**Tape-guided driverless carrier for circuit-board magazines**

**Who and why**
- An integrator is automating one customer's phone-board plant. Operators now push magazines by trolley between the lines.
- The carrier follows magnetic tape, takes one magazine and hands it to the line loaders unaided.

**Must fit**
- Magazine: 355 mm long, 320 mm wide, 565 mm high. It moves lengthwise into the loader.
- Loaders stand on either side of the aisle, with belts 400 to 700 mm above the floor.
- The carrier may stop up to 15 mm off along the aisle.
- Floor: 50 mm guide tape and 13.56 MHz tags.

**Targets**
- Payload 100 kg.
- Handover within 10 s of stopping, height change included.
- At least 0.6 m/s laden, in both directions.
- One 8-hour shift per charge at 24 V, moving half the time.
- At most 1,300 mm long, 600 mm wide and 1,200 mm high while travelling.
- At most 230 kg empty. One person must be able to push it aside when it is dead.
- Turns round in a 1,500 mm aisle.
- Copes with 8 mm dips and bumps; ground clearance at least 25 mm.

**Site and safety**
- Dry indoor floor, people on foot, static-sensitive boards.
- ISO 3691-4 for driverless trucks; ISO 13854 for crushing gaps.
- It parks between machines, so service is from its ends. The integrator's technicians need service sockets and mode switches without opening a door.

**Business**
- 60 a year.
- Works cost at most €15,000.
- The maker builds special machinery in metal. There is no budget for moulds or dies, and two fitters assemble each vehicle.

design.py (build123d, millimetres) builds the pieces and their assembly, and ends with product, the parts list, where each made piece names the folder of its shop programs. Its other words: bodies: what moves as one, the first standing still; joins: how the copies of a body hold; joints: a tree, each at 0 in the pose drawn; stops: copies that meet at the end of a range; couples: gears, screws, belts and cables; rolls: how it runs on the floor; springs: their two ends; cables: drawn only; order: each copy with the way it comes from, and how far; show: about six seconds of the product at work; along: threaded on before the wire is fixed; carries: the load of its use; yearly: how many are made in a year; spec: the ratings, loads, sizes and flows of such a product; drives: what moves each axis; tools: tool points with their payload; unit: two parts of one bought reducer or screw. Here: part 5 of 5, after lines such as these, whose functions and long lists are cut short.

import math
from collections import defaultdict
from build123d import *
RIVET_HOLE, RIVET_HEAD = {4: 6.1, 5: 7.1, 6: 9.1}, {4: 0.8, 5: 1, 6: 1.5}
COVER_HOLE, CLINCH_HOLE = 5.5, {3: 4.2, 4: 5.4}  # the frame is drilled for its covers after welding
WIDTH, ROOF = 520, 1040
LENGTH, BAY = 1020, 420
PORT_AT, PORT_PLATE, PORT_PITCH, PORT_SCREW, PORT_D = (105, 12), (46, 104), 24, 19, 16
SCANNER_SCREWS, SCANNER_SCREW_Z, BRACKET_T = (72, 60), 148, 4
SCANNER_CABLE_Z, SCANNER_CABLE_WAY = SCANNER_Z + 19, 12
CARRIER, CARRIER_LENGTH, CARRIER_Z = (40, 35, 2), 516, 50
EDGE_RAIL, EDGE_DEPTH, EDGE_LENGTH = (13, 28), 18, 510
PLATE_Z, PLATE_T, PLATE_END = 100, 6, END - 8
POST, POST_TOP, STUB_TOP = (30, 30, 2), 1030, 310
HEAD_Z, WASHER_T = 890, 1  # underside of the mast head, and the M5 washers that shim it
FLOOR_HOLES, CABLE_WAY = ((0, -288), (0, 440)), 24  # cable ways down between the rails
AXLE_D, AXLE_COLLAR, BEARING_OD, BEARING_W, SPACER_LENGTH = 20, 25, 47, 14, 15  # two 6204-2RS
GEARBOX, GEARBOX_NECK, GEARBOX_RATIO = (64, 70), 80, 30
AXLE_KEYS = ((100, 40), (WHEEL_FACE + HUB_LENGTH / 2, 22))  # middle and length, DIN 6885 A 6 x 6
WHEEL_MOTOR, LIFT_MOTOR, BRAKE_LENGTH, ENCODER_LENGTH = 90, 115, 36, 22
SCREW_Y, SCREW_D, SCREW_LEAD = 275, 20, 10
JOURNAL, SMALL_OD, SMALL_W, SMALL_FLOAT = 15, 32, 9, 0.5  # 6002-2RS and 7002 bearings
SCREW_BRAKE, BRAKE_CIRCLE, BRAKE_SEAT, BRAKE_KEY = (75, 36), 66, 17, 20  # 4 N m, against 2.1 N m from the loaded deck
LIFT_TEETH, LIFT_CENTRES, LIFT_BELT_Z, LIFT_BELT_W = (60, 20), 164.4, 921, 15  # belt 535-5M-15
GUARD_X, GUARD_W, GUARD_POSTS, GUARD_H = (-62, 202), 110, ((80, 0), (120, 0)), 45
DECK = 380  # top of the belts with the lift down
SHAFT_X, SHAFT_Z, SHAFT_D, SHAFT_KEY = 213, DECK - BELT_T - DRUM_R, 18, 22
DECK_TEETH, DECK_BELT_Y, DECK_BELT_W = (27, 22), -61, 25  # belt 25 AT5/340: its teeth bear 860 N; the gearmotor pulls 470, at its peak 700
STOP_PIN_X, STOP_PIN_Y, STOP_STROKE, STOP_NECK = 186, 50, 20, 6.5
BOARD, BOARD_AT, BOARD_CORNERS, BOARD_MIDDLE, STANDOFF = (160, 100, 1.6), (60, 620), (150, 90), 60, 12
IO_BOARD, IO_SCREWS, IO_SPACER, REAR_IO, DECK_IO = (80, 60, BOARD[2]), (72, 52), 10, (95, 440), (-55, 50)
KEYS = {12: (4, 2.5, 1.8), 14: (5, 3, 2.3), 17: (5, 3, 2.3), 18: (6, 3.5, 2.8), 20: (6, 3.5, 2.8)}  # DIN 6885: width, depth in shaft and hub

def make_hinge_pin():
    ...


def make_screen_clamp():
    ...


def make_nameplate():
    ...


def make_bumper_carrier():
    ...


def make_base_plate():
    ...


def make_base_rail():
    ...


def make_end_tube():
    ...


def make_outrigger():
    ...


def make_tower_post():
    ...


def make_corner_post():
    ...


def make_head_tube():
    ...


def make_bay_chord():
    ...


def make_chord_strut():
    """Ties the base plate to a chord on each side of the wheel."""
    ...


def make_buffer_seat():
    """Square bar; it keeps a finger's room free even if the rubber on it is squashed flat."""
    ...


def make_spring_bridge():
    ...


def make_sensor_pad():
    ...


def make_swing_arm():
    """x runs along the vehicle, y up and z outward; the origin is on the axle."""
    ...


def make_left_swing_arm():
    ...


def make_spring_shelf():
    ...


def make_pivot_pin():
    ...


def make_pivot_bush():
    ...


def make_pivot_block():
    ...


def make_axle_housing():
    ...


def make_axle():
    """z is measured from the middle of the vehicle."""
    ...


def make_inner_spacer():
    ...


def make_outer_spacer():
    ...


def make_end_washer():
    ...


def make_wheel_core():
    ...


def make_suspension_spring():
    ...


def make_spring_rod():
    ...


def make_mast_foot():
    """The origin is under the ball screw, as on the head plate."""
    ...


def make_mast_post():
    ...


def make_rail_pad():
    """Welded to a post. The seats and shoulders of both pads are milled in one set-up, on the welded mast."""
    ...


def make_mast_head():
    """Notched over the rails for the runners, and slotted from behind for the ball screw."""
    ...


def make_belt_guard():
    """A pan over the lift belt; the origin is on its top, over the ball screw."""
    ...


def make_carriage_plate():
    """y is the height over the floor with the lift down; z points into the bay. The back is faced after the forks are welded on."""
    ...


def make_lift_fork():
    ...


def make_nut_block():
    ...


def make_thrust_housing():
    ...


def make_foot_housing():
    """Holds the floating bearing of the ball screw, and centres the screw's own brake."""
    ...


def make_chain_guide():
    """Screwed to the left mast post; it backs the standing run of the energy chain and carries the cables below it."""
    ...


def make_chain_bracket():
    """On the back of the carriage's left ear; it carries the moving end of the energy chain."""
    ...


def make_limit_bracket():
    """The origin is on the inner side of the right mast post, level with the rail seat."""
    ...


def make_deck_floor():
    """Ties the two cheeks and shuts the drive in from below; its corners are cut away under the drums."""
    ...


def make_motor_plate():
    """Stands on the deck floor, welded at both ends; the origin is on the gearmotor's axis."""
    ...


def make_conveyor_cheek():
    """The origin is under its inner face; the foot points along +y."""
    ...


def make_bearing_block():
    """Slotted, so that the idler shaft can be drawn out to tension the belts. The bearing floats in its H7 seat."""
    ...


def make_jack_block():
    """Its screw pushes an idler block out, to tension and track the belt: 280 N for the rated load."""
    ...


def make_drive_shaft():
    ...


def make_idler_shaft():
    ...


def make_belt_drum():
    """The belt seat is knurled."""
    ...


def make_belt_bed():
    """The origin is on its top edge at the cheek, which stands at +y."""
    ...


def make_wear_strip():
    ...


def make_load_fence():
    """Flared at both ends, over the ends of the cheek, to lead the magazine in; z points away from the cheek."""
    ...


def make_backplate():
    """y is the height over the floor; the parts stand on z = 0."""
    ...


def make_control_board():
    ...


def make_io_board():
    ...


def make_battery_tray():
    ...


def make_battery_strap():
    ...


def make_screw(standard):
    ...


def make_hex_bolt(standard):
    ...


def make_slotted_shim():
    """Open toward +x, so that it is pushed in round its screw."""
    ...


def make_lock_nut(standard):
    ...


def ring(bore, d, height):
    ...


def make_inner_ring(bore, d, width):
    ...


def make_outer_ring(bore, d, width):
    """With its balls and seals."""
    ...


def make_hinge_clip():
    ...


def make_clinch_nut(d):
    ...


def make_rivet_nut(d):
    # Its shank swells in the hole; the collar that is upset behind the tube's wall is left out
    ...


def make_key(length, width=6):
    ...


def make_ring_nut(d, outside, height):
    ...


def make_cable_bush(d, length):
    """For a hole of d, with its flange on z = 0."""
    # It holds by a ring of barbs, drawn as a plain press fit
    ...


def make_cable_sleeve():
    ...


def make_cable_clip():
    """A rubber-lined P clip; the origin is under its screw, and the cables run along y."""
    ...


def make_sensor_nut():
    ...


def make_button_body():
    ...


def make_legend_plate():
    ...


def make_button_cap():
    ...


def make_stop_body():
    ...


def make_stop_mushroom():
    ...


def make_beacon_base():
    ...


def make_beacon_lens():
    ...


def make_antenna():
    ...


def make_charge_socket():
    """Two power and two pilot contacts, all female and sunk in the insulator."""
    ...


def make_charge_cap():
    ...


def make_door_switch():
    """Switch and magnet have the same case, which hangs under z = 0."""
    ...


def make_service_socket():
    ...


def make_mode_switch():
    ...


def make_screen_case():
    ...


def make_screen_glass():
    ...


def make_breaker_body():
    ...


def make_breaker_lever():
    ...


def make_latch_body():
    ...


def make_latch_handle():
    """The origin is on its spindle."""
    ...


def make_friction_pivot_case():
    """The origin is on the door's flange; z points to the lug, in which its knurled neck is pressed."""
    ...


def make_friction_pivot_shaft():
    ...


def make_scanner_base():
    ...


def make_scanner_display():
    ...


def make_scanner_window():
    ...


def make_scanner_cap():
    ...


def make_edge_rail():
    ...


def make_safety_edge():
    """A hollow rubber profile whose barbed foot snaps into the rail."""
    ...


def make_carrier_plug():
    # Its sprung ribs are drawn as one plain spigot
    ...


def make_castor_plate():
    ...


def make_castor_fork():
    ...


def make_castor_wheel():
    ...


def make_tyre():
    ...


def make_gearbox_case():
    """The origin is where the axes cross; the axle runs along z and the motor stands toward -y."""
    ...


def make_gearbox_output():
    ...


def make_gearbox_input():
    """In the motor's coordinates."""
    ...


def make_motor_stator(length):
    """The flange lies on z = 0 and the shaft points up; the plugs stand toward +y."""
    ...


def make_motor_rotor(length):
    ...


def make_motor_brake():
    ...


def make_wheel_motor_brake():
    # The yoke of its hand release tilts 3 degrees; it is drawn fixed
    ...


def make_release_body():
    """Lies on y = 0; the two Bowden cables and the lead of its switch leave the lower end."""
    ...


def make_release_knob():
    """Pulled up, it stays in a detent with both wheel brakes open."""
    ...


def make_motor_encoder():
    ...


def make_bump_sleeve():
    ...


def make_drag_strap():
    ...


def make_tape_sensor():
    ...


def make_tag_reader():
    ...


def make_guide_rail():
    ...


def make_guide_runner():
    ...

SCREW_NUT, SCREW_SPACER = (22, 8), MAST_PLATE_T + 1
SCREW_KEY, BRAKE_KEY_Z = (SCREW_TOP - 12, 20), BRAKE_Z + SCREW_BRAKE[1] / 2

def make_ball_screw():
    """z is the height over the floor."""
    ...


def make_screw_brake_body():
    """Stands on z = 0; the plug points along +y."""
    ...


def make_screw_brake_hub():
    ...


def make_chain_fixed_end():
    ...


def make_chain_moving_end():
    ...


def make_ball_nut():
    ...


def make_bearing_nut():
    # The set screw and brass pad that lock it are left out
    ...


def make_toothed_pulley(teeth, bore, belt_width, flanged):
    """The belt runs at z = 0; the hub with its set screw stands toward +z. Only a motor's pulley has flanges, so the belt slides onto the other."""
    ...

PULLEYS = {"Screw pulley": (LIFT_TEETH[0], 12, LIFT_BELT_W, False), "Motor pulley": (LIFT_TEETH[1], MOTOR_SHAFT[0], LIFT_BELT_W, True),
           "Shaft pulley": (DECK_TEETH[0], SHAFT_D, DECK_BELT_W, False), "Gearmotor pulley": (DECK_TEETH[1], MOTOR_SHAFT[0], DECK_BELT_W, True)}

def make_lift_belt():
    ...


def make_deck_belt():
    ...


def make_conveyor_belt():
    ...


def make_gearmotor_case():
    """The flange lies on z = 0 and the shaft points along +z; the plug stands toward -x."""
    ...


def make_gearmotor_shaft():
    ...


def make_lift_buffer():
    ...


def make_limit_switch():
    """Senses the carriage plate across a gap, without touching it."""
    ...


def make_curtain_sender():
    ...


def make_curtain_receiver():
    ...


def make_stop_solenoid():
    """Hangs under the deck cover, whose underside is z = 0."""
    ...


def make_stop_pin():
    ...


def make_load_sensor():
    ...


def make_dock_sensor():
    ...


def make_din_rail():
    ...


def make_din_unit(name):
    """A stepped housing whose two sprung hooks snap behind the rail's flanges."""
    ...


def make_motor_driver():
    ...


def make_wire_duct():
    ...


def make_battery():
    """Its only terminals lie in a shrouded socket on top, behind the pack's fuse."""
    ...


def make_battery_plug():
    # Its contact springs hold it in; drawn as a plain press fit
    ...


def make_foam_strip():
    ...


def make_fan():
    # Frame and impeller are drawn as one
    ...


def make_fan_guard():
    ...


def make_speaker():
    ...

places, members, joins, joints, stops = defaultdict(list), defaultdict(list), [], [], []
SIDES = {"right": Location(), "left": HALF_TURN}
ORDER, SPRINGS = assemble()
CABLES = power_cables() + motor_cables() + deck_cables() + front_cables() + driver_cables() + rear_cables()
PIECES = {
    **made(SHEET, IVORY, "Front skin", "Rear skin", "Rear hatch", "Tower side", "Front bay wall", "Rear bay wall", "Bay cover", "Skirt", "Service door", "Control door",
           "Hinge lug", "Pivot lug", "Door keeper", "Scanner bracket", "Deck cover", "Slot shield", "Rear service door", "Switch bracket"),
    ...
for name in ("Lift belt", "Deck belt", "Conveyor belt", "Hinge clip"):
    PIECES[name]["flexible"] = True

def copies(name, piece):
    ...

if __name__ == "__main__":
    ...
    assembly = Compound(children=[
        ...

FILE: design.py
        *copies("Screen clamp", make_screen_clamp()),  # Screen clamp
        *copies("Limit bracket", make_limit_bracket()),  # Limit bracket
        *copies("Belt guard", make_belt_guard()),  # Belt guard
        *copies("Chain guide", make_chain_guide()),  # Chain guide
        *copies("Chain bracket", make_chain_bracket()),  # Chain bracket
        *copies("Nameplate", make_nameplate()),  # Nameplate
        *copies("Bumper carrier", make_bumper_carrier()),  # Bumper carrier
        *copies("Base plate", make_base_plate()),  # Base plate
        *copies("Base rail", make_base_rail()),  # Base rail
        *copies("End tube", make_end_tube()),  # End tube
        *copies("Outrigger", make_outrigger()),  # Outrigger
        *copies("Tower post", make_tower_post()),  # Tower post
        *copies("Corner post", make_corner_post()),  # Corner post
        *copies("Head tube", make_head_tube()),  # Head tube
        *copies("Bay chord", make_bay_chord()),  # Bay chord
        *copies("Chord strut", make_chord_strut()),  # Chord strut
        *copies("Spring bridge", make_spring_bridge()),  # Spring bridge
        *copies("Mast foot", make_mast_foot()),  # Mast foot
        *copies("Mast post", make_mast_post()),  # Mast post
        *copies("Rail pad", make_rail_pad()),  # Rail pad
        *copies("Mast head", make_mast_head()),  # Mast head
        *copies("Carriage plate", make_carriage_plate()),  # Carriage plate
        *copies("Lift fork", make_lift_fork()),  # Lift fork
        *copies("Buffer seat", make_buffer_seat()),  # Buffer seat
        *copies("Swing arm", make_swing_arm()),  # Swing arm
        *copies("Left swing arm", make_left_swing_arm()),  # Left swing arm
        *copies("Spring shelf", make_spring_shelf()),  # Spring shelf
        *copies("Jack block", make_jack_block()),  # Jack block
        *copies("Conveyor cheek", make_conveyor_cheek()),  # Conveyor cheek
        *copies("Deck floor", make_deck_floor()),  # Deck floor
        *copies("Motor plate", make_motor_plate()),  # Motor plate
        *copies("Pivot pin", make_pivot_pin()),  # Pivot pin
        *copies("Axle housing", make_axle_housing()),  # Axle housing
        *copies("Axle", make_axle()),  # Axle
        *copies("Wheel core", make_wheel_core()),  # Wheel core
        *copies("Thrust housing", make_thrust_housing()),  # Thrust housing
        *copies("Drive shaft", make_drive_shaft()),  # Drive shaft
        *copies("Idler shaft", make_idler_shaft()),  # Idler shaft
        *copies("Hinge pin", make_hinge_pin()),  # Hinge pin
        *copies("Inner spacer", make_inner_spacer()),  # Inner spacer
        *copies("Outer spacer", make_outer_spacer()),  # Outer spacer
        *copies("End washer", make_end_washer()),  # End washer
        *copies("Spring rod", make_spring_rod()),  # Spring rod
        *copies("Pivot bush", make_pivot_bush()),  # Pivot bush
        *copies("Suspension spring", make_suspension_spring()),  # Suspension spring
        *copies("Pivot block", make_pivot_block()),  # Pivot block
        *copies("Nut block", make_nut_block()),  # Nut block
        *copies("Foot housing", make_foot_housing()),  # Foot housing
        *copies("Bearing block", make_bearing_block()),  # Bearing block
        *copies("Belt drum", make_belt_drum()),  # Belt drum
        *copies("Belt bed", make_belt_bed()),  # Belt bed
        *copies("Sensor pad", make_sensor_pad()),  # Sensor pad
        *copies("Wear strip", make_wear_strip()),  # Wear strip
        *copies("Load fence", make_load_fence()),  # Load fence
        *copies("Backplate", make_backplate()),  # Backplate
        *copies("Battery tray", make_battery_tray()),  # Battery tray
        *copies("Battery strap", make_battery_strap()),  # Battery strap
        *copies("Control board", make_control_board()),  # Control board
        *copies("IO board", make_io_board()),  # IO board
        *copies("Washer M5", ring(5.3, 10, WASHER_T)),  # Washer M5
        *copies("Washer M8", ring(8.4, 16, 1.6)),  # Washer M8
        *copies("Hinge washer", ring(6.4, 12, 1.6)),  # Hinge washer
        *copies("Hinge clip", make_hinge_clip()),  # Hinge clip
        *copies("Clinch nut M3", make_clinch_nut(3)),  # Clinch nut M3
        *copies("Clinch nut M4", make_clinch_nut(4)),  # Clinch nut M4
        *copies("Rivet nut M4", make_rivet_nut(4)),  # Rivet nut M4
        *copies("Rivet nut M5", make_rivet_nut(5)),  # Rivet nut M5
        *copies("Rivet nut M6", make_rivet_nut(6)),  # Rivet nut M6
        *copies("Standoff", ring(3, CLINCH_HOLE[3], STANDOFF)),  # Standoff
        *copies("Axle bearing inner ring", make_inner_ring(AXLE_D, BEARING_OD, BEARING_W)),  # Axle bearing inner ring
        *copies("Axle bearing outer ring", make_outer_ring(AXLE_D, BEARING_OD, BEARING_W)),  # Axle bearing outer ring
        *copies("Shaft bearing inner ring", make_inner_ring(JOURNAL, SMALL_OD, SMALL_W)),  # Shaft bearing inner ring
        *copies("Shaft bearing outer ring", make_outer_ring(JOURNAL, SMALL_OD, SMALL_W)),  # Shaft bearing outer ring
        *copies("Thrust bearing inner ring", make_inner_ring(JOURNAL, SMALL_OD, SMALL_W)),  # Thrust bearing inner ring
        *copies("Thrust bearing outer ring", make_outer_ring(JOURNAL, SMALL_OD, SMALL_W)),  # Thrust bearing outer ring
        *copies("Bearing nut", make_bearing_nut()),  # Bearing nut
        *copies("Screw spacer", ring(JOURNAL + 0.1, SCREW_D, SCREW_SPACER)),  # Screw spacer
        *copies("Gearbox key", make_key(AXLE_KEYS[0][1])),  # Gearbox key
        *copies("Wheel key", make_key(AXLE_KEYS[1][1])),  # Wheel key
        *copies("Shaft key", make_key(SHAFT_KEY)),  # Shaft key
        *copies("Screw key", make_key(SCREW_KEY[1], 4)),  # Screw key
        *copies("Brake key", make_key(BRAKE_KEY, KEYS[BRAKE_SEAT][0])),  # Brake key
        *copies("Slotted shim", make_slotted_shim()),  # Slotted shim
        *copies("Ring nut M22", make_ring_nut(22, 30, 6)),  # Ring nut M22
        *copies("Ring nut M16", make_ring_nut(PORT_D, 21, 4)),  # Ring nut M16
        *copies("Cable bush", make_cable_bush(CABLE_WAY, PLATE_T)),  # Cable bush
        *copies("Scanner bush", make_cable_bush(SCANNER_CABLE_WAY, BRACKET_T + 1)),  # Scanner bush
        *copies("Cable sleeve", make_cable_sleeve()),  # Cable sleeve
        *copies("Bolt sleeve", ring(5.3, 10, POST[1])),  # Bolt sleeve
        *copies("Guard sleeve", ring(5.3, 10, GUARD_H)),  # Guard sleeve
        *copies("Cable clip", make_cable_clip()),  # Cable clip
        *copies("Foam strip", make_foam_strip()),  # Foam strip
        *copies("Board spacer", ring(3.2, 6, IO_SPACER)),  # Board spacer
        *copies("Sensor nut", make_sensor_nut()),  # Sensor nut
        *copies("Castor plate", make_castor_plate()),  # Castor plate
        *copies("Castor fork", make_castor_fork()),  # Castor fork
        *copies("Castor wheel", make_castor_wheel()),  # Castor wheel
        *copies("Tyre", make_tyre()),  # Tyre
        *copies("Gearbox case", make_gearbox_case()),  # Gearbox case
        *copies("Gearbox output", make_gearbox_output()),  # Gearbox output
        *copies("Gearbox input", make_gearbox_input()),  # Gearbox input
        *copies("Wheel motor stator", make_motor_stator(WHEEL_MOTOR)),  # Wheel motor stator
        *copies("Wheel motor rotor", make_motor_rotor(WHEEL_MOTOR)),  # Wheel motor rotor
        *copies("Wheel motor brake", make_wheel_motor_brake()),  # Wheel motor brake
        *copies("Wheel motor encoder", make_motor_encoder()),  # Wheel motor encoder
        *copies("Lift motor stator", make_motor_stator(LIFT_MOTOR)),  # Lift motor stator
        *copies("Lift motor rotor", make_motor_rotor(LIFT_MOTOR)),  # Lift motor rotor
        *copies("Lift motor brake", make_motor_brake()),  # Lift motor brake
        *copies("Lift motor encoder", make_motor_encoder()),  # Lift motor encoder
        *copies("Release body", make_release_body()),  # Release body
        *copies("Release knob", make_release_knob()),  # Release knob
        *copies("Bump sleeve", make_bump_sleeve()),  # Bump sleeve
        *copies("Drag strap", make_drag_strap()),  # Drag strap
        *copies("Guide rail", make_guide_rail()),  # Guide rail
        *copies("Guide runner", make_guide_runner()),  # Guide runner
        *copies("Ball screw", make_ball_screw()),  # Ball screw
        *copies("Ball nut", make_ball_nut()),  # Ball nut
        *copies("Screw brake body", make_screw_brake_body()),  # Screw brake body
        *copies("Screw brake hub", make_screw_brake_hub()),  # Screw brake hub
        *copies("Chain fixed end", make_chain_fixed_end()),  # Chain fixed end
        *copies("Chain moving end", make_chain_moving_end()),  # Chain moving end
        *copies("Screw pulley", make_toothed_pulley(*PULLEYS["Screw pulley"])),  # Screw pulley
        *copies("Motor pulley", make_toothed_pulley(*PULLEYS["Motor pulley"])),  # Motor pulley
        *copies("Shaft pulley", make_toothed_pulley(*PULLEYS["Shaft pulley"])),  # Shaft pulley
        *copies("Gearmotor pulley", make_toothed_pulley(*PULLEYS["Gearmotor pulley"])),  # Gearmotor pulley
        *copies("Lift belt", make_lift_belt()),  # Lift belt
        *copies("Deck belt", make_deck_belt()),  # Deck belt
        *copies("Conveyor belt", make_conveyor_belt()),  # Conveyor belt
        *copies("Gearmotor case", make_gearmotor_case()),  # Gearmotor case
        *copies("Gearmotor shaft", make_gearmotor_shaft()),  # Gearmotor shaft
        *copies("Lift buffer", make_lift_buffer()),  # Lift buffer
        *copies("Curtain sender", make_curtain_sender()),  # Curtain sender
        *copies("Curtain receiver", make_curtain_receiver()),  # Curtain receiver
        *copies("Limit switch", make_limit_switch()),  # Limit switch
        *copies("Stop solenoid", make_stop_solenoid()),  # Stop solenoid
        *copies("Stop pin", make_stop_pin()),  # Stop pin
        *copies("Load sensor", make_load_sensor()),  # Load sensor
        *copies("Dock sensor", make_dock_sensor()),  # Dock sensor
        *copies("Door switch", make_door_switch()),  # Door switch
        *copies("Door magnet", make_door_switch()),  # Door magnet
        *copies("Button body", make_button_body()),  # Button body
        *copies("Green cap", make_button_cap()),  # Green cap
        *copies("Red cap", make_button_cap()),  # Red cap
        *copies("Amber cap", make_button_cap()),  # Amber cap
        *copies("Black cap", make_button_cap()),  # Black cap
        *copies("Legend plate", make_legend_plate()),  # Legend plate
        *copies("Stop body", make_stop_body()),  # Stop body
        *copies("Stop mushroom", make_stop_mushroom()),  # Stop mushroom
        *copies("Beacon base", make_beacon_base()),  # Beacon base
        *copies("Beacon lens", make_beacon_lens()),  # Beacon lens
        *copies("Screen case", make_screen_case()),  # Screen case
        *copies("Screen glass", make_screen_glass()),  # Screen glass
        *copies("Service socket", make_service_socket()),  # Service socket
        *copies("Mode switch", make_mode_switch()),  # Mode switch
        *copies("Breaker body", make_breaker_body()),  # Breaker body
        *copies("Breaker lever", make_breaker_lever()),  # Breaker lever
        *copies("Latch body", make_latch_body()),  # Latch body
        *copies("Latch handle", make_latch_handle()),  # Latch handle
        *copies("Friction pivot case", make_friction_pivot_case()),  # Friction pivot case
        *copies("Friction pivot shaft", make_friction_pivot_shaft()),  # Friction pivot shaft
        *copies("Scanner base", make_scanner_base()),  # Scanner base
        *copies("Scanner display", make_scanner_display()),  # Scanner display
        *copies("Scanner window", make_scanner_window()),  # Scanner window
        *copies("Scanner cap", make_scanner_cap()),  # Scanner cap
        *copies("Edge rail", make_edge_rail()),  # Edge rail
        *copies("Safety edge", make_safety_edge()),  # Safety edge
        *copies("Carrier plug", make_carrier_plug()),  # Carrier plug
        *copies("Tape sensor", make_tape_sensor()),  # Tape sensor
        *copies("Tag reader", make_tag_reader()),  # Tag reader
        *copies("Antenna", make_antenna()),  # Antenna
        *copies("Charge socket", make_charge_socket()),  # Charge socket
        *copies("Charge cap", make_charge_cap()),  # Charge cap
        *copies("Fan", make_fan()),  # Fan
        *copies("Fan guard", make_fan_guard()),  # Fan guard
        *copies("Speaker", make_speaker()),  # Speaker
        *copies("Battery", make_battery()),  # Battery
        *copies("Battery plug", make_battery_plug()),  # Battery plug
        *copies("DIN rail", make_din_rail()),  # DIN rail
        *copies("Fuse holder", make_din_unit("Fuse holder")),  # Fuse holder
        *copies("Supply terminals", make_din_unit("Supply terminals")),  # Supply terminals
        *copies("Motor terminals", make_din_unit("Motor terminals")),  # Motor terminals
        *copies("Contactor", make_din_unit("Contactor")),  # Contactor
        *copies("Precharge relay", make_din_unit("Precharge relay")),  # Precharge relay
        *copies("Charge relay", make_din_unit("Charge relay")),  # Charge relay
        *copies("Brake chopper", make_din_unit("Brake chopper")),  # Brake chopper
        *copies("Stabiliser", make_din_unit("Stabiliser")),  # Stabiliser
        *copies("Safety relay", make_din_unit("Safety relay")),  # Safety relay
        *copies("Radio", make_din_unit("Radio")),  # Radio
        *copies("Wheel driver", make_motor_driver()),  # Wheel driver
        *copies("Lift driver", make_motor_driver()),  # Lift driver
        *copies("Conveyor driver", make_motor_driver()),  # Conveyor driver
        *copies("Wire duct", make_wire_duct()),  # Wire duct
        *copies("Button screw M3x16", make_screw("ISO7380 M3x16")),  # Button screw M3x16
        *copies("Button screw M3x6", make_screw("ISO7380 M3x6")),  # Button screw M3x6
        *copies("Button screw M3x8", make_screw("ISO7380 M3x8")),  # Button screw M3x8
        *copies("Button screw M4x10", make_screw("ISO7380 M4x10")),  # Button screw M4x10
        *copies("Button screw M4x12", make_screw("ISO7380 M4x12")),  # Button screw M4x12
        *copies("Button screw M4x16", make_screw("ISO7380 M4x16")),  # Button screw M4x16
        *copies("Button screw M4x20", make_screw("ISO7380 M4x20")),  # Button screw M4x20
        *copies("Button screw M4x25", make_screw("ISO7380 M4x25")),  # Button screw M4x25
        *copies("Button screw M4x35", make_screw("ISO7380 M4x35")),  # Button screw M4x35
        *copies("Button screw M4x6", make_screw("ISO7380 M4x6")),  # Button screw M4x6
        *copies("Button screw M4x8", make_screw("ISO7380 M4x8")),  # Button screw M4x8
        *copies("Button screw M5x20", make_screw("ISO7380 M5x20")),  # Button screw M5x20
        *copies("Button screw M6x20", make_screw("ISO7380 M6x20")),  # Button screw M6x20
        *copies("Cap screw M4x16", make_screw("ISO4762 M4x16")),  # Cap screw M4x16
        *copies("Cap screw M5x12", make_screw("ISO4762 M5x12")),  # Cap screw M5x12
        *copies("Cap screw M5x16", make_screw("ISO4762 M5x16")),  # Cap screw M5x16
        *copies("Cap screw M5x20", make_screw("ISO4762 M5x20")),  # Cap screw M5x20
        *copies("Cap screw M5x25", make_screw("ISO4762 M5x25")),  # Cap screw M5x25
        *copies("Cap screw M5x30", make_screw("ISO4762 M5x30")),  # Cap screw M5x30
        *copies("Cap screw M5x35", make_screw("ISO4762 M5x35")),  # Cap screw M5x35
        *copies("Cap screw M5x50", make_screw("ISO4762 M5x50")),  # Cap screw M5x50
        *copies("Cap screw M5x55", make_screw("ISO4762 M5x55")),  # Cap screw M5x55
        *copies("Cap screw M5x8", make_screw("ISO4762 M5x8")),  # Cap screw M5x8
        *copies("Cap screw M6x10", make_screw("ISO4762 M6x10")),  # Cap screw M6x10
        *copies("Cap screw M6x16", make_screw("ISO4762 M6x16")),  # Cap screw M6x16
        *copies("Cap screw M6x20", make_screw("ISO4762 M6x20")),  # Cap screw M6x20
        *copies("Cap screw M6x25", make_screw("ISO4762 M6x25")),  # Cap screw M6x25
        *copies("Countersunk screw M4x10", make_screw("ISO10642 M4x10")),  # Countersunk screw M4x10
        *copies("Countersunk screw M4x16", make_screw("ISO10642 M4x16")),  # Countersunk screw M4x16
        *copies("Countersunk screw M6x20", make_screw("ISO10642 M6x20")),  # Countersunk screw M6x20
        *copies("Countersunk screw M8x25", make_screw("ISO10642 M8x25")),  # Countersunk screw M8x25
        *copies("Hex bolt M5x20", make_hex_bolt("ISO4017 M5x20")),  # Hex bolt M5x20
        *copies("Hex bolt M6x25", make_hex_bolt("ISO4017 M6x25")),  # Hex bolt M6x25
        *copies("Lock nut M4", make_lock_nut("ISO10511 M4")),  # Lock nut M4
        *copies("Lock nut M5", make_lock_nut("ISO10511 M5")),  # Lock nut M5
        *copies("Lock nut M8", make_lock_nut("ISO10511 M8")),  # Lock nut M8
        *copies("Set screw M4x4", make_screw("ISO4026 M4x4")),  # Set screw M4x4
        *copies("Set screw M5x8", make_screw("ISO4026 M5x8")),  # Set screw M5x8
    ])

WHEEL_TORQUE = round(0.64 * GEARBOX_RATIO * 0.9, 1)
LIFT_FORCE = round(1.27 * LIFT_TEETH[0] / LIFT_TEETH[1] * 2 * math.pi / (SCREW_LEAD / 1000) * 0.85, -1)
CONVEYOR_TORQUE = round(8.2 * DECK_TEETH[0] / DECK_TEETH[1] * 0.95, 1)

product = {
    "name": "Tape-guided magazine AGV",
    "yearly": 60,
    "pieces": PIECES,
    "bodies": dict(members),
    "joins": joins,  # "glue" is the adhesive backing of nameplate and foam; "press" on clinch parts is their clinching
    "joints": sorted(joints, key=lambda joint: joint["on"] != "chassis"),
    "stops": stops,
    "springs": SPRINGS,
    "couples": [
        *({"follows": f"{side} rotor", "drive": f"{side} wheel", "ratio": GEARBOX_RATIO, "between": [f"Gearbox input-{k}", f"Gearbox output-{k}"], "unit": True} for k, side in enumerate(SIDES, 1)),
        {"follows": "lift screw", "drive": "lift", "ratio": -360 / SCREW_LEAD, "between": ["Ball screw-1", "Ball nut-1"], "unit": True},
        {"follows": "lift rotor", "drive": "lift screw", "between": ["Motor pulley-1", "Screw pulley-1"], "belt": "Lift belt-1"},
        {"follows": "gearmotor", "drive": "conveyor", "between": ["Gearmotor pulley-1", "Shaft pulley-1"], "belt": "Deck belt-1"},
        {"follows": "idler", "drive": "conveyor", "between": ["Belt drum-3", "Belt drum-1"], "belt": "Conveyor belt-1"},
    ],
    "drives": [
        *({"joint": f"{side} wheel", "by": [f"Wheel motor stator-{k}", f"Wheel motor rotor-{k}"], "rated": WHEEL_TORQUE, "peak": 2 * WHEEL_TORQUE, "speed": 573, "brake": True}
          for k, side in enumerate(SIDES, 1)),
        {"joint": "lift", "by": ["Lift motor stator-1", "Lift motor rotor-1"], "rated": LIFT_FORCE, "peak": 2 * LIFT_FORCE, "speed": 160, "brake": True},
        {"joint": "conveyor", "by": ["Gearmotor case-1", "Gearmotor shaft-1"], "rated": CONVEYOR_TORQUE, "peak": round(1.5 * CONVEYOR_TORQUE, 1), "speed": 293},
        *({"joint": f"{side} stop pin", "by": [f"Stop solenoid-{k}", f"Stop pin-{k}"], "rated": 5, "peak": 12, "speed": 200} for k, side in enumerate(("left", "right"), 1)),
    ],
    "rolls": {"along": [0, -1, 0], "wheels": [["right wheel", "Tyre-1"], ["left wheel", "Tyre-2"], *([f"castor {k}", f"Castor wheel-{k}"] for k in range(1, 5))]},
    "tools": [{"on": "Deck cover-1", "at": [0, 0, DECK], "payload_kg": 100}],
    "carries": [{"on": ["Wear strip-1", "Wear strip-2"], "newtons": 981}],
    # Battery rail: LiFePO4 pack, 24 V, 50 Ah, with its own 80 A fuse and plug; 10 mm2 through the 63 A breaker on the control door
    #   to the supply terminals.
    # Charging: socket, 2.5 mm2, two-pole charge relay, 25 A fuse, supply terminals. The charger's pilots close the relay and hold
    #   the safety relay open, so the socket is dead until it is plugged in, and the vehicle can't drive off with the plug.
    # Motor rail: 24 V, 80 A contactor with precharge, 10 mm2 to the fused motor terminals; the chopper there takes what the motors
    #   give back. The lift runs only at a standstill.
    #   Each wheel driver (15 A, 30 A peak): 20 A fuse, 2.5 mm2; motor, brake (0.4 A) and encoder cables.
    #   Lift driver (25 A, 50 A peak): 30 A fuse, 4 mm2; motor, brake (0.4 A) and encoder cables, and one to the brake (0.7 A) and
    #   encoder on the ball screw. If the two encoders disagree, the belt has jumped or broken, and both brakes close.
    #   Conveyor driver (5 A, 10 A peak): 10 A fuse, 1 mm2; it feeds the gearmotor through the energy chain and the left fork.
    # Logic rail: 7.5 A fuse, 1 mm2, stabiliser, 24 V, 6 A, to the control board and the safety relay. The board makes its own 3.3 V.
    #   Board outputs: front beacons, fan, sounder, run permit. Inputs: buttons, mode switches, front scanner, safety relay monitor.
    #   Serial: touchscreen, radio, service sockets. CAN with 24 V: drivers, front tape sensor, tag reader and both I/O boards.
    #   The drivers' logic lives on that 24 V, so they keep their encoder counts while the contactor is open.
    #   Rear I/O board: beacons, limit switches, scanner, tape sensor, and the switch of the brake release, which bars driving.
    #   Deck I/O board: stop solenoids (0.5 A each), load sensors, and the two dock sensors, each on a pin of its own in the scanner
    #   plug. Its second bus plug takes the CAN terminator, which is left out
    # Stop circuit: both stop buttons, both safety edges, the stop outputs of both scanners and both light curtains go to the safety
    #   relay, two channels each. It has three ways out: safe torque off on the lift and wheel drivers, with the 24 V of all four
    #   brakes in the same lead; safe torque off on the conveyor driver; and the contactor, whose mirror contact it reads back.
    #   Buttons, edges and scanners open all three, and only the black button resets them. The curtains open the first alone, until
    #   they are clear again. The switch on the rear door lies in series with the rear stop button, and acts like it.
    #   The scanners' stop field is 400 mm; from 0.75 m/s the laden vehicle stands in 250. The edges are for docking at 0.1 m/s.
    #   A broken curtain stops the lift within 10 mm; while a magazine passes, lift and wheels stay off and braked, and the conveyor runs.
    "cables": CABLES,
    "order": ORDER,
    "show": [
        {"move": {"roll": 400}, "seconds": 1},
        {"move": {"lift": 240}, "seconds": 1.6},
        {"move": {"left stop pin": -STOP_STROKE, "right stop pin": -STOP_STROKE}, "seconds": 0.2},
        {"move": {"conveyor": 360}, "seconds": 1.2, "steady": True},
        {"move": {"left stop pin": 0, "right stop pin": 0}, "seconds": 0.2},
        {"move": {"lift": 0}, "seconds": 1.6},
        {"move": {"roll": 800}, "seconds": 1},
    ],
    "spec": {"size": [WIDTH, LENGTH + 2 * (CARRIER[0] + RIVET_HEAD[4] + EDGE_RAIL[0] + EDGE_DEPTH), None], "grams": 200000, "volts": 24, "run_hours": 8},
}
